We build robot cells that unstack and load flat steel blanks in car-body press shops. We want one standard air-switched magnetic gripper block for all of them.

1. Volume: 600 a year, all alike.
2. Working load: 23 kg on sheet of 2 mm and thicker, 15 kg on 1 mm and 6 kg on 0.5 mm. Breakaway must be at least five times these.
3. It must take one 2 mm sheet off a stack and leave the next.
4. If the air fails, it stays as it was, on or off. When off, no more than 2 N of pull may remain at the face.
5. Air is filtered, 4.1 to 8 bar. It must switch both ways at 4.1 bar on any sheet, within 0.3 s.
6. Size, with air fittings: 65 x 95 mm in plan and 125 mm high at most. Mass: 1.5 kg at most.
7. Robot end: one central M8 screw, 12 mm deep, and 6 mm dowels, 10 mm deep, 15 mm from it on two crossed lines.
8. Our compliance mount fits either of two opposite sides, 22 mm above the working face: an M6 screw reaching 12 mm in, with a 5 mm dowel 8 mm to each side of it, reaching 6.5 mm in.
9. Two G1/8 air connections on one side. It must take our proximity switches, 4 mm round and 6.1 x 5 mm T-slot types, to confirm on and off.
10. Press-shop air at 0 to 60 °C, with oil film and scale. One million switchings between seal changes, which our fitters do with hand tools.
11. The maker should be a general precision shop with sheet cutting, grinding, turning, welding, milling and assembly, and regular suppliers of castings, mouldings, forgings, profiles, heat treatment, coatings, magnets, seals and fasteners.

# The design

**Thin sheet, and only one of it**

Five times the working load gives the breakaway forces: 23 x 9.81 x 5 = 1128 N on 2 mm, 736 N on 1 mm and 294 N on 0.5 mm. The load must stay up without air, so permanent magnets hold it and air only switches them.

Two wide poles would be simplest, but their field reaches deep into the stack, and thin sheet saturates in the single gap between them. Many narrow poles keep the field shallow and give the sheet more gaps to carry flux. I choose seven steel strips, 3.8 mm wide at a pitch of 7.7 mm. Above them go seven mild steel poles with six NdFeB N48H magnets between, like poles facing. I estimate a hold of 1280 N on 2 mm, 740 N on 1 mm and 340 N on 0.5 mm, all still to be tested.

To switch off, the magnet platter could slide sideways by half a pitch. That needs less force, but the pole faces would rub under more than 1 kN at every switching, in a shop full of scale. I lift the platter straight off instead. After 9.4 mm I expect about 1 N at the face. A steel shunt above then holds the platter up.

**1380 N from 4.1 bar**

Lifting has its price: in closest contact on thick steel the platter clings with an estimated 1380 N. With 90 N of seal drag, one piston on a 12 mm rod would need 1470 / 0.41 = 3585 mm², a bore of 69 mm. The whole gripper may be only 65 mm wide. So I put two pistons in tandem in 53 mm bores, one on each side of a web. Their area is π/2 x (53² - 12²) = 4186 mm², which gives 1716 N at 4.1 bar and 1626 N after drag. That is 18 % in hand. Stronger magnets would eat this reserve and do little for saturated thin sheet.

The upper port presses both pistons down to grip, and the lower one lifts them. Each port feeds the bore mouth beside it, and the far side of the web through a drilled gallery. The mouths are 54 mm wide, so no piston seal slides over a hole.

The moving string has one thread. The rod's M8 x 1 stud clamps the lower piston against the upper piston's hollow stem. At the stud's 6.7 mm neck, 1380 N is 39 MPa; at the lower stop, 8 bar on the lower piston pulls there with 1.67 kN, or 47 MPa. Tightened to 5 N m, the thread clamps with about 5 / (0.2 x 0.008) = 3.1 kN, so the joint stays shut. With that preload, its twist and the full 1.67 kN, the neck sees some 155 MPa, against a yield of at least 190 MPa for 303 stainless. Both rods run in bought composite bushes.

**Keeping the blows off the pole face**

If the pistons pressed the platter home, 8 bar would put over 3 kN on thin strips. So the platter floats 0.9 mm on the rod's head. It lands by its own magnetism while the pistons have 0.5 mm to go, and they stop on a rubber bumper in the cylinder with 0.4 mm left under the head's buffer. At 8 bar and the worst tolerances, some 350 N may still get through.

On release the platter snaps off and overtakes the pistons. The air stored under them drives that blow, so the shunt is 11.2 mm thick and fills the lower room to within 0.8 mm of the piston. A rubber ring under the rod's head catches the platter.

**A face that comes apart, a housing that doesn't leak**

The strips drop into an aluminium shoe from inside and rest on its floor by their heads. Two skirts of the frame above hold them down. If the bond did nothing, the platter's pull of 1380 / 7 = 197 N on a strip spanning 42 mm would bend it to about 120 MPa, half the yield of S235. The shoe must be non-magnetic, or it would short the poles.

Four M2.5 screws hold shoe to frame: I expect up to 1330 N before thick steel tears off, so 1330 / 4 = 333 N each, against about 1 kN of preload. The collar only covers this joint. The side mount's threads and dowels are in the frame. The threads come so far in that the two magnets beside the middle pole are cut to 28 mm, and so is the pole itself above a low step.

Two M5 bolts on one diagonal draw cap, body and frame together; dowels take the other. At 2.8 N m they give about 2 x 2.8 kN. The worst case on the lower joint is 8 bar on the shunt, 1.74 kN, plus 1.33 kN of breakaway; on the cap's joint it is 1.83 + 1.33 = 3.16 kN. Four bolts would be stiffer, but they'd take the dowels' corners.

**Making it, 600 times a year**

The body is sawn from an aluminium profile that brings the undercut switch grooves with it, then bored from both ends. A die casting would need the same boring, with a risk of pores in walls that hold 8 bar. Cap, collar, frame and shoe are milled from 6061 and anodised. Poles and strips are milled from mild steel bar, ground on their contact faces and nickel-plated. The carrier that joins the poles is 7075, for its bending load. Shunt, pistons, rod, pull dowels and fittings are turned; the rubber rings are cut from sheet. Magnets, O-rings, bushes, balls, pins and screws are bought.

The tool has no cable of its own, and two hoses lead to it. A ring magnet on the upper piston works the switches.

The poles are screwed to the carrier with the rod already through it, and the magnets slide in from the side on a steel keeper. Platter, frame, shoe, shunt and lower piston make one unit, which goes into the body from below. The upper piston screws on from above, then come cap, tie bolts, collar and fittings. For a seal change the fitter removes the tie bolts and cap, then undoes the string with a pin wrench in the piston's crown and a 4 mm hex key through its stem.

**Check against the brief**

The model that follows doesn't have the finer poles called for below, and it can't go into production without them.

- Volume: suits these processes; not costed.
- Working loads: missed on 1 mm at 60 °C, otherwise to be tested. The estimates clear all three at room temperature, but 1 mm has only 740 N against 736 N. Magnets lose about 0.11 % of flux per kelvin, so at 60 °C it falls short, at worst with 740 x 0.956² = 676 N. Poles, magnets and strips must go to a finer pitch, worked out and then tested so that at 60 °C 1 mm holds 736 N and 2 mm keeps its 1128 N; this may cost some of the reserve for release, which has to be worked out again with it.
- One 2 mm sheet off a stack: to be tested.
- Air failure: magnets latch both states, with an estimated 420 N on and 18 N off, against 3.5 N of moving weight. To be tested.
- Pull when off: about 1 N estimated against 2 N; to be tested.
- Switching at 4.1 bar: 1626 N against 1380 N. At 0 °C the cling grows to some 1440 N, which leaves 13 %. To grip, the pistons have only the shunt's 18 N and the seals against them. To be tested on thick steel.
- 0.3 s: under 0.2 s estimated, but only with a valve that vents both ports at rest. Against a room left under pressure it takes up to 0.6 s, and the target is missed. So every gripper comes with a 5/3 valve that vents both ports in its middle position, to be fitted on the robot, which adds to its price; the valve isn't among the model's parts yet.
- Size: met, 58 x 84.6 x 110 mm over the fittings, against 65 x 95 x 125 mm.
- Mass: met, 1.25 kg against 1.5 kg.
- Robot face and air connections: met, with M8 12 mm deep, four 6 mm dowel holes 10 mm deep at 15 mm from it, and two G1/8 threads on one side.
- Side mount: met, 22 mm above the face with M6 to 12 mm and dowels to 6.5 mm, but each dowel fits closely only in its last 3.1 mm, in the frame.
- Switches: both grooves are there; the reading is to be tested.
- 0 to 60 °C: within the range of NBR and H-grade magnets; the hot hold on 1 mm is the miss above. Oil film and scale: to be tested.
- One million switchings: to be tested, the head's buffer first.
- Hand tools: met, with a 4 mm hex key, a pin wrench, a 14 mm spanner for the fittings and a pick for the O-rings.

The two-bolt diagonal stays open too. I expect the frame's unbolted corners to lift about 0.03 mm under the working load and 0.12 mm at breakaway. The fatigue of bolts and frame under this lifting has to be worked out before release; if they don't last, the frame must be made stiffer.

design.py (build123d, millimetres) builds the pieces and their assembly, and ends with product, the parts list, where each made piece names the folder of its shop programs. Its other words: bodies: what moves as one, the first standing still; joins: how the copies of a body hold; joints: a tree, each at 0 in the pose drawn; holds_by: the pair that keeps a setting, or hand, or load; stops: copies that meet at the end of a range; order: each copy with the way it comes from, and how far; show: about six seconds of the product at work; stands: false if it is held, hung or bolted down; mounted: what a wall, door or bench holds; carries: the load of its use; yearly: how many are made in a year; spec: the ratings, loads, sizes and flows of such a product; drives: what moves each axis; tools: tool points with their payload. Part 1 of 2:

FILE: design.py
"""Pneumatically switched magnetic sheet gripper, 66 x 58 x 110.

Tool frame: Z = 0 is the pole face, Z rises toward the robot, X points to the air ports.

A platter of six magnets between seven steel poles slides in the nose. Down, its poles stand on
the seven strips of the pole face; up, it hangs under a steel shunt. Two pistons in tandem, one on
each side of a web in the body, move it. They end both strokes on bumpers in the cylinder, and the
platter floats on their rod, so only its own magnetism lays it on the strips.

Steel, mm                 thick     2   1.5   1.2     1   0.8   0.5
Hold, N                    1330  1280  1110   900   740   580   340

Pull off the strips, N     1310  1290  1230  1130  1040   940   760

These magnetic forces are calculated, not measured."""
import math

from build123d import *


# Housing
WIDTH, DEPTH, LENGTH = 66, 58, 110
COLLAR_Z, BODY_Z, CAP_Z = 11, 30, 94
COLLAR_SEAM = 0.1  # the frame, not the collar, bears on the body
COLLAR_H, BODY_H, CAP_H = BODY_Z - COLLAR_Z - COLLAR_SEAM, CAP_Z - BODY_Z, LENGTH - CAP_Z
EDGE_CHAMFER, EDGE_BREAK, BODY_BLEND = 2, 0.2, 0.5
RIB_X, RIB_TOP_W, RIB_KNEE_W, RIB_ROOT_W = 39.5, 16, 17.4, 22
RIB_KNEE_X = WIDTH / 2 + (RIB_ROOT_W - RIB_KNEE_W) / 2

# Shop standards
LEAD_IN = 0.3  # chamfer at the mouths of holes and on pilots
PLAY = 0.1  # across a pilot or a bonded seat
PITCH = {2.5: 0.45, 4: 0.7, 5: 0.8, 6: 1, 8: 1.25}
TAP_RUNOUT = 1.7  # pitches of drilled hole under a thread
REAM_STOCK, REAM_RUNOUT = 0.2, 0.6
SLIP, GRIP = 0.03, 0.03  # a slip hole over a dowel's size, and the interference of what is pressed in

# Grooves for proximity switches: C-slots for 4 mm round ones, T-slots for 6.1 x 5 ones
C_SLOT_X, C_SLOT_Y, C_SLOT_TILT, C_SLOT_D, C_SLOT_MOUTH = 28.59, 11.7, 22, 4.2, 3.1
T_SLOT_X, T_SLOT_Y, T_SLOT_W, T_SLOT_H, T_SLOT_MOUTH, T_SLOT_R = -28, 9, 6.5, 3.2, 5.2, 0.4
CAP_SLOT_W, CAP_SLOT_R = 5, 1  # the cap carries the C-slots on as open slots with round lips
C_SLOTS = [Location((C_SLOT_X, side * C_SLOT_Y), side * C_SLOT_TILT) for side in (1, -1)]
T_SLOTS = [(T_SLOT_X, side * T_SLOT_Y) for side in (1, -1)]

# Robot face: two crossed NAAMS dowel-screw-dowel patterns
MOUNT_THREAD, MOUNT_THREAD_L = 8, 12
MOUNT_DOWEL_D, MOUNT_DOWEL_L, MOUNT_DOWEL_R = 6.02, 10, 15

# Two tie bolts on one diagonal draw cap, body and frame together (2.8 N m, with threadlocker);
# dowels on the other locate them
TIE_X, TIE_Y = 27, 20
TIE_AT = [(TIE_X, TIE_Y), (-TIE_X, -TIE_Y)]
DOWEL_AT = [(TIE_X, -TIE_Y), (-TIE_X, TIE_Y)]
TIE_D, TIE_L, TIE_HOLE_D, TIE_THREAD_L = 5, 80, 5.5, 10
TIE_HEAD_D, TIE_HEAD_H, TIE_KEY, TIE_SINK_D, TIE_SINK_H = 8.5, 5, 4, 10, 8.5
DOWEL_D, DOWEL_L = 4, 10
DOWEL_SEAT_L, DOWEL_HOLE_L = DOWEL_L / 2, DOWEL_L / 2 + 0.5

# Pole face
POLES, POLE_PITCH = 7, 7.7
POLE_X = [(k - POLES // 2) * POLE_PITCH for k in range(POLES)]
NOSE_W, NOSE_D, NOSE_CHAMFER = 54, 50, 1
STRIP_T, STRIP_L, STRIP_PROUD = 3.8, 45.9, 0.3
STRIP_R = 0.8  # the corner that a 1.5 cutter leaves in the strips' seats
PIN_D, PIN_Z = 1.5, 1.75
WINDOW_GAP, WINDOW_R = 0.2, 0.8

# The strips go in from inside. Their wide heads lie on the shoe's floor, and the frame's two skirts hold them down on it.
# The heads also spread the flux where the poles land, which eases the pull off them
STRIP_H, FLOOR_Z = 3.6, 2.9
STRIP_HEAD_W, STRIP_HEAD_L, STRIP_HEAD_R = 5.2, 46.9, 2.2
CAVITY_W, CAVITY_D, CAVITY_R = 51.6, 47.2, 2.25
SEAT_LEAD_L = 41  # between the centres of the lead-in's round ends, along each seat

# The pins are potted in wider holes of the strips, so they don't set the strips' height
PIN_L, PIN_HOLE_D, PIN_POT_D = 5, 1.55, 1.7
PIN_POT_L = PIN_L - (NOSE_D - STRIP_L) / 2 + 0.3

# Four screws draw the shoe up to the frame (0.5 N m, with threadlocker); the collar only covers the two
LIP_T, FRAME_Z = 1.5, 17
SLEEVE_W, SLEEVE_D, SLEEVE_R = 62, 52, 3.5
FRAME_H, SKIRT_H = BODY_Z - FRAME_Z, FRAME_Z - STRIP_H
NOSE_H, SHOE_H = COLLAR_Z + LIP_T + PLAY - STRIP_PROUD, FRAME_Z - STRIP_PROUD
SMALL_D, SMALL_HEAD_D, SMALL_HEAD_H, SMALL_KEY, SMALL_HOLE_D, SMALL_SINK_D, SMALL_SINK_H = 2.5, 4.5, 2.5, 2, 2.7, 4.8, 2.8
SHOE_SCREW_X, SHOE_SCREW_Y, SHOE_SCREW_L = 28.7, 10, 14
SHOE_SCREW_AT = [(a * SHOE_SCREW_X, b * SHOE_SCREW_Y) for a in (1, -1) for b in (1, -1)]

# Side holes, the same after half a turn: the pattern of the compliance mount, and the collar's fasteners
SIDE_Z = 22
SIDE_THREAD, SIDE_THREAD_L, SIDE_MOUTH_D = 6, 12, 6.5
SIDE_DOWEL_D, SIDE_DOWEL_L, SIDE_DOWEL_X = 5 + SLIP, 6.5, 8
PASS_PLAY = 0.17  # dowels fit in the frame alone and pass through the collar, which is drilled apart from it
FASTENER_X = 20
COLLAR_HEAD_D, COLLAR_KEY, COLLAR_SINK_D = 8, 2.5, 9
COLLAR_SCREW_D, COLLAR_SCREW_L, COLLAR_HEAD_RIM, COLLAR_HOLE_D = 4, 8, 0.3, 4.3  # countersunk, with threadlocker
COLLAR_SCREW_SUNK = (COLLAR_SINK_D - COLLAR_HEAD_D) / 2 - COLLAR_HEAD_RIM
PULL_DOWEL_D, PULL_DOWEL_THREAD, PULL_DOWEL_MOUTH = 6, 4, 4.8
PULL_DOWEL_L, PULL_THREAD_L, PULL_DOWEL_SUNK, PULL_DOWEL_TIP = 7, 4.2, 0.1, 0.4  # short, to clear the platter
PULL_PASS_D = PULL_DOWEL_D + SLIP + PASS_PLAY
FRAME_SIDE_Y = (SLEEVE_D - PLAY) / 2
FRAME_INSET = DEPTH / 2 - FRAME_SIDE_Y
PULL_HOLE_L = PULL_DOWEL_L + PULL_DOWEL_SUNK - FRAME_INSET

# Magnet platter. Each pole is screwed into a groove of the carrier (0.5 N m, with threadlocker). The magnets slide in from the side,
# between the poles' feet and the carrier, and are bonded there. Heights count from the poles' soles
MAGNET_T, MAGNET_H = 3.5, 7
MAGNET_X = [x + POLE_PITCH / 2 for x in POLE_X[:-1]]
LONG_L, SHORT_L = 40, 28  # the middle pole and its two magnets are short, to pass the side threads
LONG_POLE_X, SHORT_MAGNET_X = [x for x in POLE_X if x not in POLE_X[::3]], MAGNET_X[2:4]
LONG_MAGNET_X = [x for x in MAGNET_X if x not in SHORT_MAGNET_X]
POLE_T, POLE_R = POLE_PITCH - MAGNET_T - PLAY, 0.5
FOOT_W, FOOT_L, FOOT_H = STRIP_HEAD_W, 40.6, 1
MIDDLE_STEP_H = 2.6  # up to here the middle pole is as long as the others
OUTER_FLAT_L, OUTER_END_T = 27, 1.5  # the outer poles taper, to pass the tie bolts
PLATTER_H, CARRIER_Z, POLE_SEAT_H = 15.6, FOOT_H + MAGNET_H + PLAY, 0.8
POLE_H, CARRIER_T = CARRIER_Z + POLE_SEAT_H, PLATTER_H - CARRIER_Z
CARRIER_L, CARRIER_W, CARRIER_R = 2 * POLE_X[-1] + POLE_T, SHORT_L - PLAY, 1
POLE_SCREW_Y, POLE_SCREW_L, POLE_THREAD_L = 11.5, 8, 4.9
POLE_SCREW_AT = [(x, side * POLE_SCREW_Y) for x in POLE_X for side in (1, -1)]
TAPE_T, TAPE_L, TAPE_H, TAPE_PLAY = 0.5, 11, 10, 0.2

# The platter's shaft through the frame; the skirts guide the wear strips, and so keep the poles over the strips
GUIDE_Y = LONG_L / 2 + TAPE_T + TAPE_PLAY
SHAFT_X, SHAFT_Y, BOSS_X, BOSS_Y, LOBE_X, LOBE_Y = 25.65, 13.6, 4.3, 14.6, 22.8, GUIDE_Y + PLAY
SHAFT_R, BOSS_R = 2.25, 0.5

# Floating coupling: the rod's head has end play between the middle pole and the carrier's roof. The magnets draw the platter ahead
# onto the strips, and the pistons run on to their bumper. The gap left under the head's buffer is as much as a bumper gives, so the thrust
# stays in the cylinder. On release the pistons are under way before the head takes up the platter
STROKE, HEAD_GAP, FLOAT = 9, 0.4, 0.9
PLATTER_Z = STRIP_H + STROKE + HEAD_GAP  # lifted so far, it leaves 1 N at the face
ROD_HEAD_D, ROD_HEAD_T, CHAMBER_D = 15, 2, 15.4

# As the platter snaps off the strips it overtakes the pistons. A rubber ring (70 Shore A) under the rod's head catches it,
# on a flat seat: the five inner poles are relieved there to the level of the magnets between them
BUFFER_OD, BUFFER_ID, BUFFER_T = ROD_HEAD_D - 2 * LEAD_IN, 9, 1.5
CHAMBER_H = BUFFER_T + ROD_HEAD_T + FLOAT

# Tandem cylinder. Both mouths are wider than the pistons' seals, which so pass the air holes untouched
BORE, WEB_Z, WEB_T = 53, 59.5, 10.5
LOWER_BORE_L, UPPER_BORE_L = WEB_Z - BODY_Z, CAP_Z - WEB_Z - WEB_T
MOUTH_D, MOUTH_L, MOUTH_LEAD_D, MOUTH_ANGLE = 54, 8.9, 55, 60
BUMPER_OD, BUMPER_ID, BUMPER_T, BUMPER_SUNK, BUMPER_PLAY = 36, 20, 2, 1, 0.4
BUMPER_PROUD = BUMPER_T - BUMPER_SUNK

# Pistons; their greased O-rings are squeezed only 11 %, to run lightly
PISTON_D, LAND = BORE - 0.3, 1.1
PISTON_SEAL_ID, BIG_CORD, PISTON_GROOVE_D, GROOVE_W = 49, 2, 49.45, 2.7
PISTON_BAND = GROOVE_W + 2 * LAND
TARGET_OD, TARGET_ID, TARGET_T = 51, 45, 3  # the ring magnet that the proximity switches read
LOWER_PISTON_T, UPPER_PISTON_T = 8, PISTON_BAND + TARGET_T
LOWER_PISTON_Z, UPPER_PISTON_Z = WEB_Z - 0.5 - LOWER_PISTON_T, WEB_Z + WEB_T + BUMPER_PROUD + STROKE
STATIC_CORD, STATIC_SEAT_H = 1.5, 1.15  # face seals, squeezed 23 %
HUB_SEAL_ID, HUB_GROOVE_D, HUB_GROOVE_W = 8, 10.9, 2  # in the lower piston's bore, squeezed 18 %

# The cap's spigot and the shunt plug the two mouths; their O-rings are squeezed 17 %
PLUG_D, PLUG_SEAL_ID, PLUG_GROOVE_D = MOUTH_D - PLAY, 50, 50.7
SPIGOT_H = CAP_Z - UPPER_PISTON_Z - UPPER_PISTON_T - BUMPER_PROUD
SHUNT_GROOVE_Z, SHUNT_RELIEF_D, SHUNT_FLANGE_D, SHUNT_FLANGE_T = 2.5, 52, 55.4, 1
REBATE_D, REBATE_H = SHUNT_FLANGE_D + 2 * PLAY, SHUNT_FLANGE_T + PLAY

# The shunt fills the room under the lowered piston, so that little air is stored there to throw the platter as it leaves the strips
SHUNT_GAP = 0.8
SHUNT_T = LOWER_PISTON_Z - STROKE - SHUNT_GAP - BODY_Z

# The moving string has one thread: the rod's stud clamps the lower piston against the upper piston's hollow stem (5 N m, with threadlocker).
# Both tools reach it from the cap's end: a pin wrench in the crown, and a hex key through the stem into the stud
ROD_SIZE, ROD_D, ROD_NOSE_L, ROD_NOSE_ANGLE, UNDERCUT_D, UNDERCUT_L = 12, 11.95, 1.2, 20, 11.4, 1.3
ROD_Z = PLATTER_Z + CARRIER_Z + BUFFER_T
SHOULDER_H, STEM_L = LOWER_PISTON_Z - ROD_Z, UPPER_PISTON_Z - LOWER_PISTON_Z - LOWER_PISTON_T
PILOT_D, PILOT_L, PILOT_TIP = 8.45, LOWER_PISTON_T + 2.2, 0.4
STUD_D, STUD_PITCH, STUD_L, STUD_NECK_D, STUD_NECK_L, STUD_TIP = 8, 1, 8.5, 6.7, 1.5, 0.7
ROD_L = SHOULDER_H + PILOT_L + STUD_L
KEY_AF, KEY_L, KEY_DRILL_D, KEY_DRILL_L, KEY_MOUTH_D = 4, 3.5, 4.1, 4.5, 4.8
SOCKET_D, SOCKET_L, STEM_THREAD_L, STEM_HOLE_D = 8.5, 2.5, 12.5, 7
WRENCH_D, WRENCH_L, WRENCH_AT = 3, 4, [(18, 0), (-18, 0)]

# Web and shunt each have a gland: a bush pressed to a shoulder, and under it an O-ring (squeezed 12 %) in a groove of its own,
# from which it can be picked with the bush in place
ROD_HOLE_D, ROD_SEAL_ID, ROD_CORD, GLAND_D, GLAND_W = 12.2, 11.8, 1.8, 15.1, 2.5
BUSH_D, BUSH_L, BUSH_GRIP = 14, 6, 0.05
GLAND_DEPTH = BUSH_L + 1

PORT_B_Z, PORT_A_Z = 41, 83
PORT_Z = (PORT_B_Z, PORT_A_Z)
G18_D, G18_PITCH, G18_DRILL = 9.728, 0.907, 8.8
FITTING_D, FITTING_FLATS, FITTING_H, FITTING_CHAMFER, FITTING_TURN = 15, 14, 12.1, 0.4, 45
FITTING_THREAD_L, FITTING_MOUTH_D = 7.5, 10.4
FITTING_DRILL_L, FITTING_WAY_D, ORIFICE_D, ORIFICE_L = 9.2, 3, 1, 2
NIPPLE_L, NIPPLE_NECK_D, NIPPLE_NECK_L, NIPPLE_TIP = 6, 8.4, 1.5, 0.7
PORT_THREAD_L, PORT_L, PORT_SEAL_ID, PORT_SEAT_D = 7.4, 9, 9, 12.2

# Air ways: each port feeds the mouth under it, and through a gallery and a cross drilling the far side of the web;
# balls, pressed in with sealant, close them. No seal slides over a drilling.
# Port A grips: it feeds the rooms above both pistons. Port B releases: it feeds the rooms below them.
GALLERY_Y, CROSS_A_Z, CROSS_B_Z, RIB_BALL_D = 3.5, 60, 69.3, 2.5
CROSS_AT = [(-GALLERY_Y, CROSS_A_Z), (GALLERY_Y, CROSS_B_Z)]
CROSS_D, CROSS_L, FEED_OFFSET = 2, 16, 3.3
FEED_Z = (PORT_B_Z - FEED_OFFSET, PORT_A_Z + FEED_OFFSET)
GALLERY_X, GALLERY_D, GALLERY_BALL_D = 30.3, 3.4, 3.5
GALLERY_A_L, GALLERY_B_L = CAP_Z - CROSS_A_Z + 0.5, CROSS_B_Z - BODY_Z + 0.5
BALL_SUNK = 0.1

UP = (Align.CENTER, Align.CENTER, Align.MIN)
DOWN = (Align.CENTER, Align.CENTER, Align.MAX)
RIGHT, LEFT = (Align.MIN, Align.CENTER), (Align.MAX, Align.CENTER)
HALF_TURNS = [Rot(0, 0, 0), Rot(0, 0, 180)]


def underside(z=0):
    """A face that looks down, with X kept."""
    return Plane(origin=(0, 0, z), x_dir=(1, 0, 0), z_dir=(0, 0, -1))


def side_faces(y, z):
    """The two side faces, half a turn apart."""
    return [Plane(origin=(0, s * y, z), x_dir=(s, 0, 0), z_dir=(0, s, 0)) for s in (1, -1)]


def on_rib(y, z):
    """A place on the body's rib, at the level z of the tool."""
    return Plane(origin=(RIB_X, y, z - BODY_Z), x_dir=(0, 1, 0), z_dir=(1, 0, 0))


def mirrored_y(points):
    return [(x, -y) for x, y in points]


def mirrored_xy(points):
    """A closed outline from the corners of its first quarter."""
    half = [*mirrored_y(points[::-1]), *points]
    return [*half, *[(-x, -y) for x, y in half]]


def tap_drill(d):
    return round(d - PITCH[d] + 0.01, 1)


def tap_drill_depth(d, depth):
    return depth + TAP_RUNOUT * PITCH[d]


def ream_drill(d):
    return round(d - REAM_STOCK, 1)


def bore(d, depth, mouth=None, angle=90):
    """A hole down from the current places, with a chamfered mouth of that diameter."""
    Cylinder(d / 2, depth, align=DOWN, mode=Mode.SUBTRACT)
    if mouth:
        Cone(d / 2, mouth / 2, (mouth - d) / 2 / math.tan(math.radians(angle / 2)), align=DOWN, mode=Mode.SUBTRACT)


def tapped_hole(d, depth, drilled=None):
    bore(d, depth, d + 2 * LEAD_IN)
    bore(tap_drill(d), drilled or tap_drill_depth(d, depth))


def reamed_hole(d, depth):
    bore(d, depth, d + 2 * LEAD_IN)
    bore(ream_drill(d), depth + REAM_RUNOUT)


def ring_groove(outer_d, inner_d, width, z):
    with BuildSketch(Plane.XY.offset(z)) as ring:
        Circle(outer_d / 2)
        Circle(inner_d / 2, mode=Mode.SUBTRACT)
    extrude(ring.sketch, width, mode=Mode.SUBTRACT)


def hex_socket(key, depth, z):
    with BuildSketch(Plane.XY.offset(z)) as socket:
        RegularPolygon(key / 2, 6, major_radius=False)
    extrude(socket.sketch, -depth, mode=Mode.SUBTRACT)


def rim(part, end):
    """The outer edges of the lowest (0) or highest (-1) face."""
    return part.faces().sort_by(Axis.Z)[end].outer_wire().edges()


def housing_section(rib=False):
    """The outline that collar, body and cap share."""
    with BuildSketch() as section:
        Rectangle(WIDTH, DEPTH)
        chamfer(section.vertices(), EDGE_CHAMFER)
        if rib:
            flank = [(WIDTH / 2, RIB_ROOT_W / 2), (RIB_KNEE_X, RIB_KNEE_W / 2), (RIB_X, RIB_TOP_W / 2)]
            Polygon(*mirrored_y(flank), *flank[::-1], align=None)
            fillet(section.vertices(), BODY_BLEND)
    return section.sketch


def body_section():
    """The extruded profile."""
    with BuildSketch() as section:
        add(housing_section(rib=True))
        with Locations(*C_SLOTS):
            Circle(C_SLOT_D / 2, mode=Mode.SUBTRACT)
            Rectangle(2 * C_SLOT_D, C_SLOT_MOUTH, align=RIGHT, mode=Mode.SUBTRACT)
        with Locations(*T_SLOTS):
            Rectangle(2 * T_SLOT_H, T_SLOT_MOUTH, align=LEFT, mode=Mode.SUBTRACT)
            RectangleRounded(T_SLOT_H, T_SLOT_W, T_SLOT_R, align=LEFT, mode=Mode.SUBTRACT)
    return section.sketch


def cap_section():
    with BuildSketch() as section:
        add(housing_section())
        with Locations(*C_SLOTS):
            Circle(CAP_SLOT_W / 2, mode=Mode.SUBTRACT)
            Rectangle(2 * CAP_SLOT_W, CAP_SLOT_W, align=RIGHT, mode=Mode.SUBTRACT)
        fillet(section.vertices().group_by(Axis.X)[-1].sort_by(Axis.Y)[1:-1], CAP_SLOT_R)
        with Locations(*T_SLOTS):
            Rectangle(2 * T_SLOT_H, T_SLOT_MOUTH, align=LEFT, mode=Mode.SUBTRACT)
            Rectangle(T_SLOT_H, T_SLOT_W, align=LEFT, mode=Mode.SUBTRACT)
    return section.sketch


def nose_section(gap=0):
    with BuildSketch() as section:
        Rectangle(NOSE_W + 2 * gap, NOSE_D + 2 * gap)
        chamfer(section.vertices(), NOSE_CHAMFER)
    return section.sketch


def window_section():
    with BuildSketch() as section:
        add(nose_section(WINDOW_GAP))
        fillet(section.vertices(), WINDOW_R)
    return section.sketch


def shaft_section():
    with BuildSketch() as section:
        Polygon(*mirrored_xy([(SHAFT_X, SHAFT_Y), (LOBE_X, LOBE_Y)]), align=None)
        fillet(section.vertices(), SHAFT_R)
        with PolarLocations(BOSS_Y, 2, start_angle=90):
            RectangleRounded(LOBE_Y, 2 * BOSS_X, BOSS_R, align=RIGHT, mode=Mode.SUBTRACT)
        fillet([v for v in section.vertices() if math.isclose(abs(v.X), BOSS_X) and math.isclose(abs(v.Y), LOBE_Y)], SHAFT_R)
    return section.sketch


def gland(thickness):
    bore(BUSH_D, BUSH_L, BUSH_D + 2 * LEAD_IN)
    bore(ROD_HOLE_D, thickness)
    with Locations((0, 0, -GLAND_DEPTH)):
        bore(GLAND_D, GLAND_W)


def bumper_seat(z):
    ring_groove(BUMPER_OD + BUMPER_PLAY, BUMPER_ID - BUMPER_PLAY, BUMPER_SUNK, z)


def ball_seat(ball_d):
    reamed_hole(ball_d - GRIP, ball_d + BALL_SUNK)


def make_body():
    top, bottom = Plane.XY.offset(BODY_H), underside()
    with BuildPart() as body:
        extrude(housing_section(rib=True), BODY_H)
        chamfer(rim(body, 0) + rim(body, -1), EDGE_BREAK)
        extrude(body_section(), BODY_H, mode=Mode.INTERSECT)
        # A bore from each end, with a lead-in to its mouth and another from there to the running face
        for end, rebate, depth in ((top, 0, UPPER_BORE_L), (bottom, REBATE_H, LOWER_BORE_L)):
            with Locations(end.offset(-rebate)):
                bore(MOUTH_D, MOUTH_L - rebate, MOUTH_LEAD_D, MOUTH_ANGLE)
            with Locations(end.offset(-MOUTH_L)):
                bore(BORE, depth - MOUTH_L, MOUTH_D, MOUTH_ANGLE)
        with Locations(bottom):
            bore(REBATE_D, REBATE_H)
        with Locations(top.offset(-UPPER_BORE_L)):
            gland(WEB_T)
        bumper_seat(LOWER_BORE_L + WEB_T - BUMPER_SUNK)
        # Tie bolts and dowels
        with Locations(top), Locations(*TIE_AT):
            bore(TIE_HOLE_D, BODY_H)
        for end, places in ((top, DOWEL_AT), (bottom, mirrored_y(DOWEL_AT))):
            with Locations(end), Locations(*places):
                reamed_hole(DOWEL_D - GRIP, DOWEL_SEAT_L)
        # Gallery A is drilled from the cap's end, gallery B from the frame's
        for end, depth in ((top, GALLERY_A_L), (bottom, GALLERY_B_L)):
            with Locations(end), Locations((GALLERY_X, -GALLERY_Y)):
                bore(GALLERY_D, depth)
                ball_seat(GALLERY_BALL_D)
        # Ports and cross drillings
        with Locations(*[on_rib(0, z) for z in PORT_Z]):
            bore(PORT_SEAT_D, STATIC_SEAT_H)
            bore(G18_D, PORT_THREAD_L)
            bore(G18_DRILL, PORT_L)
        with Locations(*[on_rib(y, z) for y, z in CROSS_AT]):
            bore(CROSS_D, CROSS_L)
            ball_seat(RIB_BALL_D)
        with Locations(*[on_rib(0, z) for z in FEED_Z]):
            bore(CROSS_D, CROSS_L)
    return body.part


def make_top_cap():
    with BuildPart() as cap:
        extrude(housing_section(), CAP_H)
        chamfer(rim(cap, 0) + rim(cap, -1), EDGE_BREAK)
        extrude(cap_section(), CAP_H, mode=Mode.INTERSECT)
        with Locations(Plane.XY.offset(CAP_H)):
            tapped_hole(MOUNT_THREAD, MOUNT_THREAD_L)
            with PolarLocations(MOUNT_DOWEL_R, 4):
                reamed_hole(MOUNT_DOWEL_D, MOUNT_DOWEL_L)
            with Locations(*TIE_AT):
                bore(TIE_HOLE_D, CAP_H)
                bore(TIE_SINK_D, TIE_SINK_H)
        with Locations(underside()), Locations(*mirrored_y(DOWEL_AT)):
            reamed_hole(DOWEL_D + SLIP, DOWEL_HOLE_L)
        # Spigot, with the end seal's groove and the bumper's seat
        Cylinder(PLUG_D / 2, SPIGOT_H, align=DOWN)
        chamfer(rim(cap, 0), LEAD_IN)
        ring_groove(MOUTH_D, PLUG_GROOVE_D, GROOVE_W, LAND - SPIGOT_H)
        bumper_seat(-SPIGOT_H)
    return cap.part


def make_collar():
    with BuildPart() as collar:
        Box(WIDTH, DEPTH, COLLAR_H, align=UP)
        chamfer(rim(collar, 0), EDGE_CHAMFER)
        extrude(housing_section(), COLLAR_H, mode=Mode.INTERSECT)
        chamfer(rim(collar, -1), EDGE_BREAK)
        extrude(window_section(), LIP_T, mode=Mode.SUBTRACT)
        # Room for the shoe's flange and the frame
        with BuildSketch(Plane.XY.offset(LIP_T)):
            RectangleRounded(SLEEVE_W, SLEEVE_D, SLEEVE_R)
        extrude(amount=COLLAR_H, mode=Mode.SUBTRACT)
        chamfer(collar.faces().sort_by(Axis.Z)[-1].inner_wires()[0].edges(), LEAD_IN)
        wall = (DEPTH - SLEEVE_D) / 2
        with Locations(*side_faces(DEPTH / 2, SIDE_Z - COLLAR_Z)):
            bore(SIDE_MOUTH_D, wall)
            with GridLocations(2 * SIDE_DOWEL_X, 0, 2, 1):
                bore(SIDE_DOWEL_D + PASS_PLAY, wall)
            with Locations((FASTENER_X, 0)):
                bore(COLLAR_HOLE_D, wall, COLLAR_SINK_D)
            with Locations((-FASTENER_X, 0)):
                bore(PULL_PASS_D, wall)
    return collar.part


def make_frame():
    """Takes the tie bolts, the shoe and the side mount, and holds the shunt in the bore"""
    with BuildPart() as frame:
        with BuildSketch():
            RectangleRounded(SLEEVE_W - PLAY, SLEEVE_D - PLAY, SLEEVE_R)
        extrude(amount=FRAME_H)
        chamfer(rim(frame, 0), LEAD_IN)
        extrude(shaft_section(), FRAME_H, mode=Mode.SUBTRACT)
        # Two skirts centre the shoe, hold the strips' ends down and guide the platter
        with BuildSketch():
            RectangleRounded(CAVITY_W - PLAY, CAVITY_D - PLAY, CAVITY_R)
        extrude(amount=-SKIRT_H)
        chamfer(rim(frame, 0), LEAD_IN)
        Box(CAVITY_W, 2 * GUIDE_Y, SKIRT_H, align=DOWN, mode=Mode.SUBTRACT)
        with BuildSketch(Plane.YZ.offset(-CAVITY_W / 2)), Locations((0, -SKIRT_H)):
            Trapezoid(2 * (GUIDE_Y + LEAD_IN), LEAD_IN, 45, align=(Align.CENTER, Align.MIN))
        extrude(amount=CAVITY_W, mode=Mode.SUBTRACT)
        with Locations(Plane.XY.offset(FRAME_H)):
            with Locations(*TIE_AT):
                tapped_hole(TIE_D, TIE_THREAD_L)
            with Locations(*DOWEL_AT):
                reamed_hole(DOWEL_D + SLIP, DOWEL_HOLE_L)
            with Locations(*SHOE_SCREW_AT):
                bore(SMALL_HOLE_D, FRAME_H)
        # The heads of the shoe's screws lie in notches
        with BuildSketch(Plane.XY.offset(FRAME_H)), Locations(*[(math.copysign(SLEEVE_W / 2, x), y) for x, y in SHOE_SCREW_AT]):
            SlotCenterToCenter(SLEEVE_W - 2 * SHOE_SCREW_X, SMALL_SINK_D)
        extrude(amount=-SMALL_SINK_H, mode=Mode.SUBTRACT)
        with Locations(*side_faces(FRAME_SIDE_Y, SIDE_Z - FRAME_Z)):
            tapped_hole(SIDE_THREAD, SIDE_THREAD_L - FRAME_INSET)
            with GridLocations(2 * SIDE_DOWEL_X, 0, 2, 1):
                reamed_hole(SIDE_DOWEL_D, SIDE_DOWEL_L - FRAME_INSET)
            with Locations((FASTENER_X, 0)):
                bore(COLLAR_SCREW_D, COLLAR_SCREW_L, COLLAR_SCREW_D + 2 * LEAD_IN)
            with Locations((-FASTENER_X, 0)):
                reamed_hole(PULL_DOWEL_D - GRIP, PULL_HOLE_L)
    return frame.part


def make_pole_shoe():
    floor = Plane.XY.offset(FLOOR_Z - STRIP_PROUD)
    with BuildPart() as shoe:
        extrude(nose_section(), NOSE_H)
        chamfer(rim(shoe, 0), EDGE_BREAK)
        # Flange, cavity and threads
        with BuildSketch(Plane.XY.offset(NOSE_H)):
            RectangleRounded(SLEEVE_W - PLAY, SLEEVE_D - PLAY, SLEEVE_R)
        extrude(amount=SHOE_H - NOSE_H)
        with BuildSketch(floor):
            RectangleRounded(CAVITY_W, CAVITY_D, CAVITY_R)
        extrude(amount=SHOE_H, mode=Mode.SUBTRACT)
        chamfer(shoe.faces().sort_by(Axis.Z)[-1].inner_wires()[0].edges(), LEAD_IN)
        with Locations(Plane.XY.offset(SHOE_H)), Locations(*SHOE_SCREW_AT):
            bore(SMALL_D, SHOE_H - NOSE_H, SMALL_D + 2 * LEAD_IN)
        # The strips' seats, each with a lead-in on the inside
        with BuildSketch(), GridLocations(POLE_PITCH, 0, POLES, 1):
            RectangleRounded(STRIP_T + PLAY, STRIP_L + PLAY, STRIP_R)
        extrude(amount=FLOOR_Z, mode=Mode.SUBTRACT)
        with BuildSketch(floor), GridLocations(POLE_PITCH, 0, POLES, 1):
            SlotCenterToCenter(SEAT_LEAD_L, STRIP_T + PLAY + 2 * LEAD_IN, rotation=90)
        extrude(amount=-2 * LEAD_IN, taper=45, mode=Mode.SUBTRACT)
        with Locations(*side_faces(NOSE_D / 2, PIN_Z - STRIP_PROUD)), GridLocations(POLE_PITCH, 0, POLES, 1):
            bore(PIN_HOLE_D, PIN_L)
    return shoe.part


def make_pole_strip():
    with BuildPart() as strip:
        with BuildSketch():
            RectangleRounded(STRIP_T, STRIP_L, STRIP_R)
        extrude(amount=FLOOR_Z)
        # Head and pin holes
        with BuildSketch(Plane.XY.offset(FLOOR_Z)):
            RectangleRounded(STRIP_HEAD_W, STRIP_HEAD_L, STRIP_HEAD_R)
        extrude(amount=STRIP_H - FLOOR_Z)
        with Locations(*side_faces(STRIP_L / 2, PIN_Z)):
            bore(PIN_POT_D, PIN_POT_L)
    return strip.part


def make_pull_dowel():
    with BuildPart() as dowel:
        Cylinder(PULL_DOWEL_D / 2, PULL_DOWEL_L, align=DOWN)
        chamfer(rim(dowel, 0), PULL_DOWEL_TIP)
        bore(PULL_DOWEL_THREAD, PULL_THREAD_L, PULL_DOWEL_MOUTH)
        bore(tap_drill(PULL_DOWEL_THREAD), tap_drill_depth(PULL_DOWEL_THREAD, PULL_THREAD_L))
    return dowel.part


def foot_section(outer=False):
    """An outer pole's foot has a lip on its inner side only."""
    width = (FOOT_W + POLE_T) / 2 if outer else FOOT_W
    with BuildSketch() as section, Locations(((width - FOOT_W) / 2, 0)):
        RectangleRounded(width, FOOT_L, POLE_R)
    return section.sketch


def pole_section(length):
    """Its round corners lead the magnets in."""
    with BuildSketch() as section:
        RectangleRounded(POLE_T, length, POLE_R)
    return section.sketch


def outer_pole_section():
    half = [(POLE_T / 2, OUTER_FLAT_L / 2), (OUTER_END_T - POLE_T / 2, LONG_L / 2), (-POLE_T / 2, LONG_L / 2)]
    with BuildSketch() as section:
        Polygon(*half, *mirrored_y(half[::-1]), align=None)
        fillet(section.vertices(), POLE_R)
    return section.sketch


def pole_threads():
    with Locations((0, POLE_SCREW_Y, POLE_H), (0, -POLE_SCREW_Y, POLE_H)):
        tapped_hole(SMALL_D, POLE_THREAD_L)


def buffer_seat():
    with Locations((0, 0, CARRIER_Z)):
        Box(FOOT_W, CHAMBER_D, POLE_SEAT_H, align=UP, mode=Mode.SUBTRACT)


def make_long_pole():
    """Its two ears straddle the carrier and reach up toward the shunt"""
    with BuildPart() as pole:
        extrude(foot_section(), FOOT_H)
        extrude(pole_section(LONG_L), PLATTER_H)
        with Locations((0, 0, POLE_H)):
            Box(FOOT_W, SHORT_L, PLATTER_H, align=UP, mode=Mode.SUBTRACT)
        buffer_seat()
        pole_threads()
    return pole.part


def make_middle_pole():
    with BuildPart() as pole:
        extrude(foot_section(), FOOT_H)
        extrude(pole_section(LONG_L), MIDDLE_STEP_H)
        extrude(pole_section(SHORT_L), POLE_H)
        buffer_seat()
        pole_threads()
    return pole.part


def make_outer_pole():
    with BuildPart() as pole:
        extrude(foot_section(outer=True), FOOT_H)
        extrude(outer_pole_section(), POLE_H)
        pole_threads()
    return pole.part


def stud(d, length, neck_d, neck_l, tip):
    """A thread under z = 0, with its relief and its chamfer."""
    with BuildPart() as thread:
        with Locations((0, 0, -neck_l)):
            Cylinder(d / 2, length - neck_l, align=DOWN)
        chamfer(rim(thread, 0), tip)
        Cylinder(neck_d / 2, neck_l, align=DOWN)
    return thread.part


def journal(length):
    """What runs in a gland: from an undercut at z = 0 to a nose that leads the seal on."""
    nose = ROD_NOSE_L * math.tan(math.radians(ROD_NOSE_ANGLE))
    with BuildPart() as shank:
        Cylinder(ROD_D / 2, length - ROD_NOSE_L, align=UP)
        with Locations((0, 0, length - ROD_NOSE_L)):
            Cone(ROD_D / 2, ROD_D / 2 - nose, ROD_NOSE_L, align=UP)
        ring_groove(ROD_SIZE, UNDERCUT_D, UNDERCUT_L, 0)
    return shank.part


def make_carrier():
    """Seats all seven poles in one plane, and houses the rod's head"""
    with BuildPart() as carrier:
        with BuildSketch():
            RectangleRounded(CARRIER_L, CARRIER_W, CARRIER_R)
        extrude(amount=CARRIER_T)
        with BuildSketch(Plane.XZ), GridLocations(POLE_PITCH, 0, POLES, 1):
            Rectangle(POLE_T + PLAY, 2 * POLE_SEAT_H)
            Trapezoid(POLE_T + PLAY + 2 * LEAD_IN, LEAD_IN, 45, align=(Align.CENTER, Align.MIN))
        extrude(amount=CARRIER_W, both=True, mode=Mode.SUBTRACT)
        with Locations(underside()):
            bore(CHAMBER_D, CHAMBER_H)
            bore(ROD_HOLE_D, CARRIER_T)
        # The screws' heads lie in a rebate along each side
        with Locations(Plane.XY.offset(CARRIER_T)):
            with GridLocations(0, CARRIER_W, 1, 2):
                Box(CARRIER_L, CARRIER_W - 2 * POLE_SCREW_Y + SMALL_SINK_D, SMALL_SINK_H, align=DOWN, mode=Mode.SUBTRACT)
            with Locations(*POLE_SCREW_AT):
                bore(SMALL_HOLE_D, CARRIER_T)
    return carrier.part


def sealed_disc(d, thickness, groove_d, groove_z):
    with BuildPart() as disc:
        Cylinder(d / 2, thickness, align=UP)
        chamfer(disc.edges().filter_by(GeomType.CIRCLE), LEAD_IN)
        ring_groove(MOUTH_D, groove_d, GROOVE_W, groove_z)
    return disc.part


def make_lower_piston():
    """The same either way up"""
    with BuildPart() as piston:
        add(sealed_disc(PISTON_D, LOWER_PISTON_T, PISTON_GROOVE_D, (LOWER_PISTON_T - GROOVE_W) / 2))
        with Locations(Plane.XY.offset(LOWER_PISTON_T), underside()):
            bore(SOCKET_D, LOWER_PISTON_T, SOCKET_D + 2 * LEAD_IN)
        with Locations((0, 0, (LOWER_PISTON_T + HUB_GROOVE_W) / 2)):
            bore(HUB_GROOVE_D, HUB_GROOVE_W)
    return piston.part


def make_upper_piston():
    """Its stem reaches down through the web"""
    with BuildPart() as piston:
        add(sealed_disc(PISTON_D, PISTON_BAND, PISTON_GROOVE_D, LAND))
        Cylinder((TARGET_ID - PLAY) / 2, UPPER_PISTON_T, align=UP)
        chamfer(rim(piston, -1), LEAD_IN)
        with Locations(underside()):
            add(journal(STEM_L))
        with Locations(underside(-STEM_L)):
            bore(SOCKET_D, SOCKET_L, SOCKET_D + 2 * LEAD_IN)
            bore(STUD_D, STEM_THREAD_L)
            bore(STEM_HOLE_D, STEM_L + UPPER_PISTON_T)
        with Locations(Plane.XY.offset(UPPER_PISTON_T)), Locations(*WRENCH_AT):
            bore(WRENCH_D, WRENCH_L)
    return piston.part


def make_piston_rod():
    """Head, journal, the lower piston's pilot, and an M8 x 1 stud with a hex socket"""
    with BuildPart() as rod:
        Cylinder(ROD_HEAD_D / 2, ROD_HEAD_T, align=UP)
        chamfer(rim(rod, 0), LEAD_IN)
        with Locations((0, 0, ROD_HEAD_T)):
            add(journal(SHOULDER_H - ROD_HEAD_T))
        with Locations((0, 0, SHOULDER_H)):
            Cylinder(PILOT_D / 2, PILOT_L, align=UP)
        chamfer(rim(rod, -1), PILOT_TIP)
        with Locations(underside(SHOULDER_H + PILOT_L)):
            add(stud(STUD_D, STUD_L, STUD_NECK_D, STUD_NECK_L, STUD_TIP))
        with Locations((0, 0, ROD_L)):
            bore(KEY_DRILL_D, KEY_DRILL_L, KEY_MOUTH_D)
        hex_socket(KEY_AF, KEY_L, ROD_L)
    return rod.part


def make_shunt():
    """Closes the lower bore, and latches the raised platter. Above its seal it is relieved, so that air gets round it"""
    with BuildPart() as shunt:
        add(sealed_disc(PLUG_D, SHUNT_GROOVE_Z + GROOVE_W + LAND, PLUG_GROOVE_D, SHUNT_GROOVE_Z))
        Cylinder(SHUNT_FLANGE_D / 2, SHUNT_FLANGE_T, align=UP)
        with Locations((0, 0, SHUNT_GROOVE_Z + GROOVE_W)):
            Cylinder(SHUNT_RELIEF_D / 2, SHUNT_T - SHUNT_GROOVE_Z - GROOVE_W, align=UP)
        with Locations(Plane.XY.offset(SHUNT_T)):
            gland(SHUNT_T)
    return shunt.part


def make_bumper():
    """Ends a stroke of the upper piston: one lies in the cap, one in the web"""
    with BuildPart() as bumper:
        Cylinder(BUMPER_OD / 2, BUMPER_T, align=UP)
        Hole(BUMPER_ID / 2)
    return bumper.part


def make_head_buffer():
    """Catches the platter under the rod's head"""
    with BuildPart() as buffer:
        Cylinder(BUFFER_OD / 2, BUFFER_T, align=UP)
        Hole(BUFFER_ID / 2)
    return buffer.part


def make_fitting():
    with BuildPart() as fitting:
        Cylinder(FITTING_D / 2, FITTING_H, align=UP)
        chamfer(rim(fitting, -1), FITTING_CHAMFER)
        Box(FITTING_FLATS, FITTING_D + 1, FITTING_H, align=UP, mode=Mode.INTERSECT)
        add(stud(G18_D, NIPPLE_L, NIPPLE_NECK_D, NIPPLE_NECK_L, NIPPLE_TIP))
        with Locations((0, 0, FITTING_H)):
            bore(G18_D, FITTING_THREAD_L, FITTING_MOUTH_D)
            bore(G18_DRILL, FITTING_DRILL_L)
            bore(FITTING_WAY_D, FITTING_H + NIPPLE_L - ORIFICE_L)
            bore(ORIFICE_D, FITTING_H + NIPPLE_L)
    return fitting.part


# Bought parts


def make_magnet(length):
    with BuildPart() as magnet:
        Box(MAGNET_T, length, MAGNET_H, align=UP)
        chamfer(magnet.edges().filter_by(Axis.Y, reverse=True), EDGE_BREAK)
    return magnet.part


def make_target():
    with BuildPart() as ring:
        Cylinder(TARGET_OD / 2, TARGET_T, align=UP)
        Hole(TARGET_ID / 2)
    return ring.part


def make_wear_strip():
    with BuildPart() as strip:
        Box(TAPE_L, TAPE_T, TAPE_H, align=UP)
    return strip.part


def make_bush():
    with BuildPart() as bush:
        Cylinder((BUSH_D + BUSH_GRIP) / 2, BUSH_L, align=DOWN)
        chamfer(rim(bush, 0), LEAD_IN)
        Hole(ROD_SIZE / 2)
    return bush.part


def make_o_ring(inside, cord):
    with BuildPart() as ring:
        Torus((inside + cord) / 2, cord / 2)
    return ring.part


def make_ball(d):
    with BuildPart() as ball:
        Sphere(d / 2)
    return ball.part


def make_pin(d, length):
    with BuildPart() as pin:
        Cylinder(d / 2, length, align=UP)
        chamfer(pin.edges().filter_by(GeomType.CIRCLE), d / 10)
    return pin.part


def make_socket_screw(d, length, head_d, head_h, key, socket_depth):
    with BuildPart() as screw:
        Cylinder(head_d / 2, head_h, align=UP)
        Cylinder(d / 2, length, align=DOWN)
        chamfer(rim(screw, -1) + rim(screw, 0), d / 10)
        hex_socket(key, socket_depth, head_h)
    return screw.part


def make_collar_screw():
    """DIN 7991; its origin is the middle of the head's top."""
    with BuildPart() as screw:
        Cylinder(COLLAR_SCREW_D / 2, COLLAR_SCREW_L, align=DOWN)
        chamfer(rim(screw, 0), COLLAR_SCREW_D / 10)
        Cylinder(COLLAR_HEAD_D / 2, COLLAR_HEAD_RIM, align=DOWN)
        with Locations((0, 0, -COLLAR_HEAD_RIM)):
            Cone(COLLAR_SCREW_D / 2, COLLAR_HEAD_D / 2, (COLLAR_HEAD_D - COLLAR_SCREW_D) / 2, align=DOWN)
        hex_socket(COLLAR_KEY, 1.8, 0)
    return screw.part

TOOL = Location(Plane(origin=(0, -LENGTH / 2, WIDTH / 2), x_dir=(0, 0, 1), z_dir=(0, 1, 0)))
BODY = TOOL * Pos(0, 0, BODY_Z)
PLATTER = TOOL * Pos(0, 0, PLATTER_Z)
SEAL_SUNK = STATIC_SEAT_H / 2
PORTS = [BODY * on_rib(0, z).location for z in PORT_Z]
SIDES = [TOOL * face.location for face in side_faces(DEPTH / 2, SIDE_Z)]
NOSE_SIDES = [TOOL * face.location for face in side_faces(NOSE_D / 2, PIN_Z)]
GLANDS = [TOOL * Pos(0, 0, z) for z in (BODY_Z + SHUNT_T, WEB_Z + WEB_T)]
TAPE_AT = [(x, side * (LONG_L + TAPE_T) / 2) for side in (-1, 1) for x in MAGNET_X[1::3]]

if __name__ == "__main__":
    strip, long_pole, outer_pole = make_pole_strip(), make_long_pole(), make_outer_pole()
    fitting, pull_dowel, bumper, collar_screw = make_fitting(), make_pull_dowel(), make_bumper(), make_collar_screw()
    long_magnet, short_magnet = make_magnet(LONG_L), make_magnet(SHORT_L)
    strip_pin, dowel, wear_strip, bush = make_pin(PIN_D, PIN_L), make_pin(DOWEL_D, DOWEL_L), make_wear_strip(), make_bush()
    rib_ball, gallery_ball = make_ball(RIB_BALL_D), make_ball(GALLERY_BALL_D)
    piston_seal, plug_seal = make_o_ring(PISTON_SEAL_ID, BIG_CORD), make_o_ring(PLUG_SEAL_ID, BIG_CORD)
    rod_seal, port_seal = make_o_ring(ROD_SEAL_ID, ROD_CORD), make_o_ring(PORT_SEAL_ID, STATIC_CORD)
    tie_bolt = make_socket_screw(TIE_D, TIE_L, TIE_HEAD_D, TIE_HEAD_H, TIE_KEY, 2.75)
    shoe_screw, pole_screw = (make_socket_screw(SMALL_D, length, SMALL_HEAD_D, SMALL_HEAD_H, SMALL_KEY, 1.4) for length in (SHOE_SCREW_L, POLE_SCREW_L))
    gallery_ball_in = GALLERY_BALL_D / 2 + BALL_SUNK
    gallery_mouths = [(GALLERY_X, -GALLERY_Y, CAP_Z - gallery_ball_in), (GALLERY_X, GALLERY_Y, BODY_Z + gallery_ball_in)]
    lower_middle = LOWER_PISTON_Z + LOWER_PISTON_T / 2

    assembly = Compound(children=[
        BODY * make_body(),  # Body-1
        TOOL * Pos(0, 0, CAP_Z) * make_top_cap(),  # Top cap-1
        TOOL * Pos(0, 0, COLLAR_Z) * make_collar(),  # Collar-1
        TOOL * Pos(0, 0, FRAME_Z) * make_frame(),  # Frame-1
        TOOL * Pos(0, 0, STRIP_PROUD) * make_pole_shoe(),  # Pole shoe-1
        *[TOOL * Pos(x, y, BODY_Z - SMALL_SINK_H) * shoe_screw for x, y in SHOE_SCREW_AT],  # Shoe screw
        *[TOOL * Pos(x, 0, 0) * strip for x in POLE_X],  # Pole strip
        *[side * Pos(x, 0, -PIN_L) * strip_pin for side in NOSE_SIDES for x in POLE_X],  # Strip pin
        *[side * Pos(FASTENER_X, 0, -COLLAR_SCREW_SUNK) * collar_screw for side in SIDES],  # Collar screw
        *[side * Pos(-FASTENER_X, 0, -PULL_DOWEL_SUNK) * pull_dowel for side in SIDES],  # Pull dowel
        *[TOOL * Pos(x, y, LENGTH - TIE_SINK_H) * tie_bolt for x, y in TIE_AT],  # Tie bolt
        *[TOOL * Pos(x, y, z - DOWEL_L / 2) * dowel for z in (BODY_Z, CAP_Z) for x, y in DOWEL_AT],  # Dowel
        TOOL * Pos(0, 0, CAP_Z - SPIGOT_H + PISTON_BAND / 2) * plug_seal,  # End seal-1
        *[port * Rot(0, 0, -FITTING_TURN) * fitting for port in PORTS],  # Fitting
        *[port * Pos(0, 0, -SEAL_SUNK) * port_seal for port in PORTS],  # Port seal
        *[BODY * on_rib(y, z).location * Pos(0, 0, -RIB_BALL_D / 2 - BALL_SUNK) * rib_ball for y, z in CROSS_AT],  # Rib ball
        *[TOOL * Pos(*mouth) * gallery_ball for mouth in gallery_mouths],  # Gallery ball
        BODY * make_shunt(),  # Shunt-1
        BODY * Pos(0, 0, SHUNT_GROOVE_Z + GROOVE_W / 2) * plug_seal,  # Shunt seal-1
        *[mouth * bush for mouth in GLANDS],  # Rod bush
        *[mouth * Pos(0, 0, -GLAND_DEPTH - GLAND_W / 2) * rod_seal for mouth in GLANDS],  # Rod seal
        *[TOOL * Pos(0, 0, z) * bumper for z in (UPPER_PISTON_Z + UPPER_PISTON_T, WEB_Z + WEB_T - BUMPER_SUNK)],  # Bumper
        PLATTER * Pos(0, 0, CARRIER_Z) * make_carrier(),  # Carrier-1
        PLATTER * make_middle_pole(),  # Middle pole-1
        *[PLATTER * Pos(x, 0, 0) * long_pole for x in LONG_POLE_X],  # Long pole
        *[PLATTER * turn * Pos(POLE_X[-1], 0, 0) * outer_pole for turn in HALF_TURNS],  # Outer pole
        *[PLATTER * Pos(x, y, PLATTER_H - SMALL_SINK_H) * pole_screw for x, y in POLE_SCREW_AT],  # Pole screw
        *[PLATTER * Pos(x, 0, FOOT_H + PLAY / 2) * long_magnet for x in LONG_MAGNET_X],  # Long magnet
        *[PLATTER * Pos(x, 0, FOOT_H + PLAY / 2) * short_magnet for x in SHORT_MAGNET_X],  # Short magnet
        *[PLATTER * Pos(x, y, FOOT_H) * wear_strip for x, y in TAPE_AT],  # Wear strip
        TOOL * Pos(0, 0, ROD_Z) * make_piston_rod(),  # Piston rod-1
        TOOL * Pos(0, 0, ROD_Z - BUFFER_T) * make_head_buffer(),  # Head buffer-1
        TOOL * Pos(0, 0, LOWER_PISTON_Z) * make_lower_piston(),  # Lower piston-1
        TOOL * Pos(0, 0, lower_middle) * make_o_ring(HUB_SEAL_ID, STATIC_CORD),  # Hub seal-1
        TOOL * Pos(0, 0, UPPER_PISTON_Z) * make_upper_piston(),  # Upper piston-1
        *[TOOL * Pos(0, 0, z) * piston_seal for z in (lower_middle, UPPER_PISTON_Z + PISTON_BAND / 2)],  # Piston seal
        TOOL * Pos(0, 0, UPPER_PISTON_Z + PISTON_BAND) * make_target(),  # Sensor magnet-1
    ])


def point(x, y, z):
    return list((TOOL * Pos(x, y, z)).position)


def copies(name, count, first=1):
    return [f"{name}-{k}" for k in range(first, first + count)]


def thread(male, d, pitch, start, end):
    return {"male": male, "d": d, "pitch": pitch, "from": list(start), "to": list(end)}


def put(names, way, travel):
    return {"put": names, "from": way, "travel": travel}


TO_ROBOT, TO_FACE, TO_PORTS, TO_RIGHT, TO_LEFT = [0, 1, 0], [0, -1, 0], [0, 0, 1], [1, 0, 0], [-1, 0, 0]
SWITCH_BAR, MOST_BAR, BREAKAWAY, SAFETY = 4.1, 8, 1133, 5
PISTON_AREA = math.pi / 2 * (BORE**2 - ROD_SIZE**2)  # under both pistons, for the release stroke
SEAL_DRAG = 90  # four greased O-rings, running under pressure; about 250 to break out, which happens within the platter's float
PULL_OFF = 1380  # the platter's cling to strips that hold thick steel, with all faces in closest contact
THRUST, MOST_THRUST = (round(PISTON_AREA * bar / 10 - SEAL_DRAG) for bar in (SWITCH_BAR, MOST_BAR))
LANDING = STROKE + HEAD_GAP - FLOAT  # where the pistons are when the poles touch the strips
STRIPS, LONG_POLES, TAPES = copies("Pole strip", POLES), copies("Long pole", len(LONG_POLE_X)), copies("Wear strip", len(TAPE_AT))
POLE_ROW = ["Outer pole-2", *LONG_POLES[:2], "Middle pole-1", *LONG_POLES[2:], "Outer pole-1"]
MAGNET_ROW = [*copies("Long magnet", 2), *copies("Short magnet", 2), *copies("Long magnet", 2, 3)]  # like poles face each other
POLE_SCREWS, SHOE_SCREWS = copies("Pole screw", len(POLE_SCREW_AT)), copies("Shoe screw", len(SHOE_SCREW_AT))
ALUMINIUM, HARD_ALUMINIUM, SOFT_STEEL, AUSTENITIC = "aluminium 6061-T6", "aluminium 7075-T6", "mild steel S235", "stainless steel 303"
GOLD, BLACK, NICKEL = "#edd19b anodised aluminium", "#222126 anodised aluminium", "nickel-plated steel"
NBR = {"material": "rubber NBR", "finish": "black rubber"}
STAINLESS = {"material": "stainless steel 304", "finish": "stainless steel"}

product = {
    "name": "Pneumatic magnetic sheet gripper",
    "yearly": 600,
    "pieces": {
        "Body": {"folder": "body", "material": "aluminium 6063-T6", "finish": GOLD,
                 "threads": [thread(False, G18_D, G18_PITCH, (RIB_X, 0, z - BODY_Z), (RIB_X - PORT_THREAD_L, 0, z - BODY_Z)) for z in PORT_Z]},
        "Top cap": {"folder": "top_cap", "material": ALUMINIUM, "finish": BLACK},
        "Collar": {"folder": "collar", "material": ALUMINIUM, "finish": BLACK},
        "Frame": {"folder": "frame", "material": ALUMINIUM, "finish": BLACK},
        "Pole shoe": {"folder": "pole_shoe", "material": ALUMINIUM, "finish": BLACK},
        "Pole strip": {"folder": "pole_strip", "material": SOFT_STEEL, "finish": NICKEL},
        "Pull dowel": {"folder": "pull_dowel", "material": "stainless steel 420", "finish": "stainless steel"},
        "Long pole": {"folder": "long_pole", "material": SOFT_STEEL, "finish": NICKEL},
        "Middle pole": {"folder": "middle_pole", "material": SOFT_STEEL, "finish": NICKEL},
        "Outer pole": {"folder": "outer_pole", "material": SOFT_STEEL, "finish": NICKEL},
        "Shunt": {"folder": "shunt", "material": SOFT_STEEL, "finish": NICKEL},
        "Carrier": {"folder": "carrier", "material": HARD_ALUMINIUM, "finish": "aluminium"},
        "Lower piston": {"folder": "lower_piston", "material": HARD_ALUMINIUM, "finish": "aluminium"},
        "Upper piston": {"folder": "upper_piston", "material": AUSTENITIC, "finish": "stainless steel",
                         "threads": [thread(False, STUD_D, STUD_PITCH, (0, 0, SOCKET_L - STEM_L), (0, 0, STEM_THREAD_L - STEM_L))]},
        "Piston rod": {"folder": "piston_rod", "material": AUSTENITIC, "finish": "stainless steel",
                       "threads": [thread(True, STUD_D, STUD_PITCH, (0, 0, ROD_L - STUD_L + STUD_NECK_L), (0, 0, ROD_L))]},
        "Fitting": {"folder": "fitting", "material": "brass C360", "finish": "brass",
                    "threads": [thread(True, G18_D, G18_PITCH, (0, 0, -NIPPLE_NECK_L), (0, 0, -NIPPLE_L)),
                                thread(False, G18_D, G18_PITCH, (0, 0, FITTING_H), (0, 0, FITTING_H - FITTING_THREAD_L))]},
        "Bumper": {"folder": "bumper", **NBR},
        "Head buffer": {"folder": "head_buffer", **NBR},
        "Long magnet": {"bought": f"NdFeB block magnet N48H {LONG_L} x {MAGNET_H} x {MAGNET_T}, ground to +0/-0.05, magnetised through its thickness",
                        "material": "NdFeB", "finish": "nickel", "grams": 7.3},
        "Short magnet": {"bought": f"NdFeB block magnet N48H {SHORT_L} x {MAGNET_H} x {MAGNET_T}, ground to +0/-0.05, magnetised through its thickness",
                         "material": "NdFeB", "finish": "nickel", "grams": 5.1},
        "Sensor magnet": {"bought": f"plastic-bonded ferrite piston magnet {TARGET_OD} x {TARGET_ID} x {TARGET_T}, magnetised along",
                          "material": "ferrite", "finish": "dark grey plastic", "grams": 4.9},
        "Wear strip": {"bought": f"polyamide slide strip {TAPE_H} x {TAPE_T}, {TAPE_L} long", "material": "PA6", "finish": "#e8e2cf plastic", "grams": 0.06},
        "Rod bush": {"bought": f"composite plain bush {ROD_SIZE} x {BUSH_D} x {BUSH_L}", "material": "mild steel strip with sintered bronze and PTFE lining",
                     "finish": "tin-plated steel", "grams": 1.8},
        "Piston seal": {"bought": f"ORING {PISTON_SEAL_ID}x{BIG_CORD}", **NBR},
        "Shunt seal": {"bought": f"ORING {PLUG_SEAL_ID}x{BIG_CORD}", **NBR},
        "End seal": {"bought": f"ORING {PLUG_SEAL_ID}x{BIG_CORD}", **NBR},
        "Rod seal": {"bought": f"ORING {ROD_SEAL_ID}x{ROD_CORD}", **NBR},
        "Hub seal": {"bought": f"ORING {HUB_SEAL_ID}x{STATIC_CORD}", **NBR},
        "Port seal": {"bought": f"ORING {PORT_SEAL_ID}x{STATIC_CORD}", **NBR},
        "Rib ball": {"bought": f"BALL {RIB_BALL_D}", **STAINLESS},
        "Gallery ball": {"bought": f"BALL {GALLERY_BALL_D}", **STAINLESS},
        "Strip pin": {"bought": f"ISO2338 {PIN_D}x{PIN_L}", **STAINLESS},
        "Dowel": {"bought": f"ISO2338 {DOWEL_D}x{DOWEL_L}", **STAINLESS},
        "Tie bolt": {"bought": f"ISO4762 M{TIE_D}x{TIE_L}", **STAINLESS},
        "Shoe screw": {"bought": f"ISO4762 M{SMALL_D}x{SHOE_SCREW_L}", **STAINLESS},
        "Pole screw": {"bought": f"ISO4762 M{SMALL_D}x{POLE_SCREW_L}", **STAINLESS},
        "Collar screw": {"bought": f"countersunk socket screw DIN 7991 M{COLLAR_SCREW_D} x {COLLAR_SCREW_L}",
                         "material": "alloy steel 42CrMo4", "finish": "blackened steel", "grams": 1,
                         "threads": [thread(True, COLLAR_SCREW_D, PITCH[COLLAR_SCREW_D], (0, 0, (COLLAR_SCREW_D - COLLAR_HEAD_D) / 2 - COLLAR_HEAD_RIM),
                                            (0, 0, -COLLAR_SCREW_L))]},
    },
    "bodies": {
        "housing": ["Body-1"],
        "pistons": ["Piston rod-1", "Head buffer-1", "Lower piston-1", "Upper piston-1", "Hub seal-1", "Sensor magnet-1", *copies("Piston seal", 2)],
        "platter": ["Carrier-1", *POLE_ROW, *MAGNET_ROW, *POLE_SCREWS, *TAPES],
    },
    "joins": [
        *[[name, "Pole shoe-1", "glue"] for name in STRIPS + copies("Strip pin", 2 * POLES)],
        *[[name, pole, "glue"] for k, name in enumerate(MAGNET_ROW) for pole in POLE_ROW[k:k + 2]],
        *[[tape, pole, "glue"] for tape, pair in zip(TAPES, (LONG_POLES[:2], LONG_POLES[2:]) * 2) for pole in pair],
        *[[name, "Body-1", "press"] for name in copies("Rib ball", 2) + copies("Gallery ball", 2) + copies("Dowel", 4) + ["Rod bush-2"]],
        *[[name, "Frame-1", "press"] for name in copies("Pull dowel", 2)],
        ["Rod bush-1", "Shunt-1", "press"],
        ["Sensor magnet-1", "Upper piston-1", "glue"],
        ["Bumper-1", "Top cap-1", "glue"],
        ["Bumper-2", "Body-1", "glue"],
        ["Head buffer-1", "Piston rod-1", "glue"],
    ],
    # Within its float the platter is moved by its magnets alone: toward the strips or toward the shunt, whichever is near
    "joints": [{"name": "magnet slide", "type": "slide", "on": "housing", "moves": "pistons",
                "at": point(0, 0, WEB_Z), "axis": TO_FACE, "range": [0, STROKE]},
               {"name": "platter float", "type": "slide", "on": "pistons", "moves": "platter",
                "at": point(0, 0, PLATTER_Z + PLATTER_H), "axis": TO_FACE, "range": [0, FLOAT], "holds_by": "load"}],
    "stops": [{"joint": "magnet slide", "at": 0, "between": ["Upper piston-1", "Bumper-1"]},
              {"joint": "magnet slide", "at": STROKE, "between": ["Upper piston-1", "Bumper-2"]},
              {"joint": "platter float", "at": 0, "between": ["Head buffer-1", "Middle pole-1"]},
              {"joint": "platter float", "at": FLOAT, "between": ["Piston rod-1", "Carrier-1"]}],
    # Supply: filtered air, 4.1 to 8 bar, usually 6; it lets go of thick steel from 3.5 bar. The tool has no electrics.
    # Its valve, on the robot, is a 5/3 that vents both ports at rest: a stroke then takes under 0.2 s, but 0.6 s against a room left under pressure.
    # With the air off, the strips latch the platter on (420 N without a sheet) and the shunt latches it off (18 N).
    "drives": [{"joint": "magnet slide", "by": ["Body-1", "Lower piston-1"], "speed": 60, "rated": THRUST, "peak": MOST_THRUST}],
    "tools": [{"on": "Pole strip-4", "at": point(0, 0, 0), "payload_kg": 23}],
    "stands": False,
    "mounted": ["Top cap-1"],
    # The sheet hangs by magnetism alone, and the robot does the carrying
    "carries": [{"on": STRIPS, "newtons": round(BREAKAWAY / SAFETY), "way": TO_FACE}],
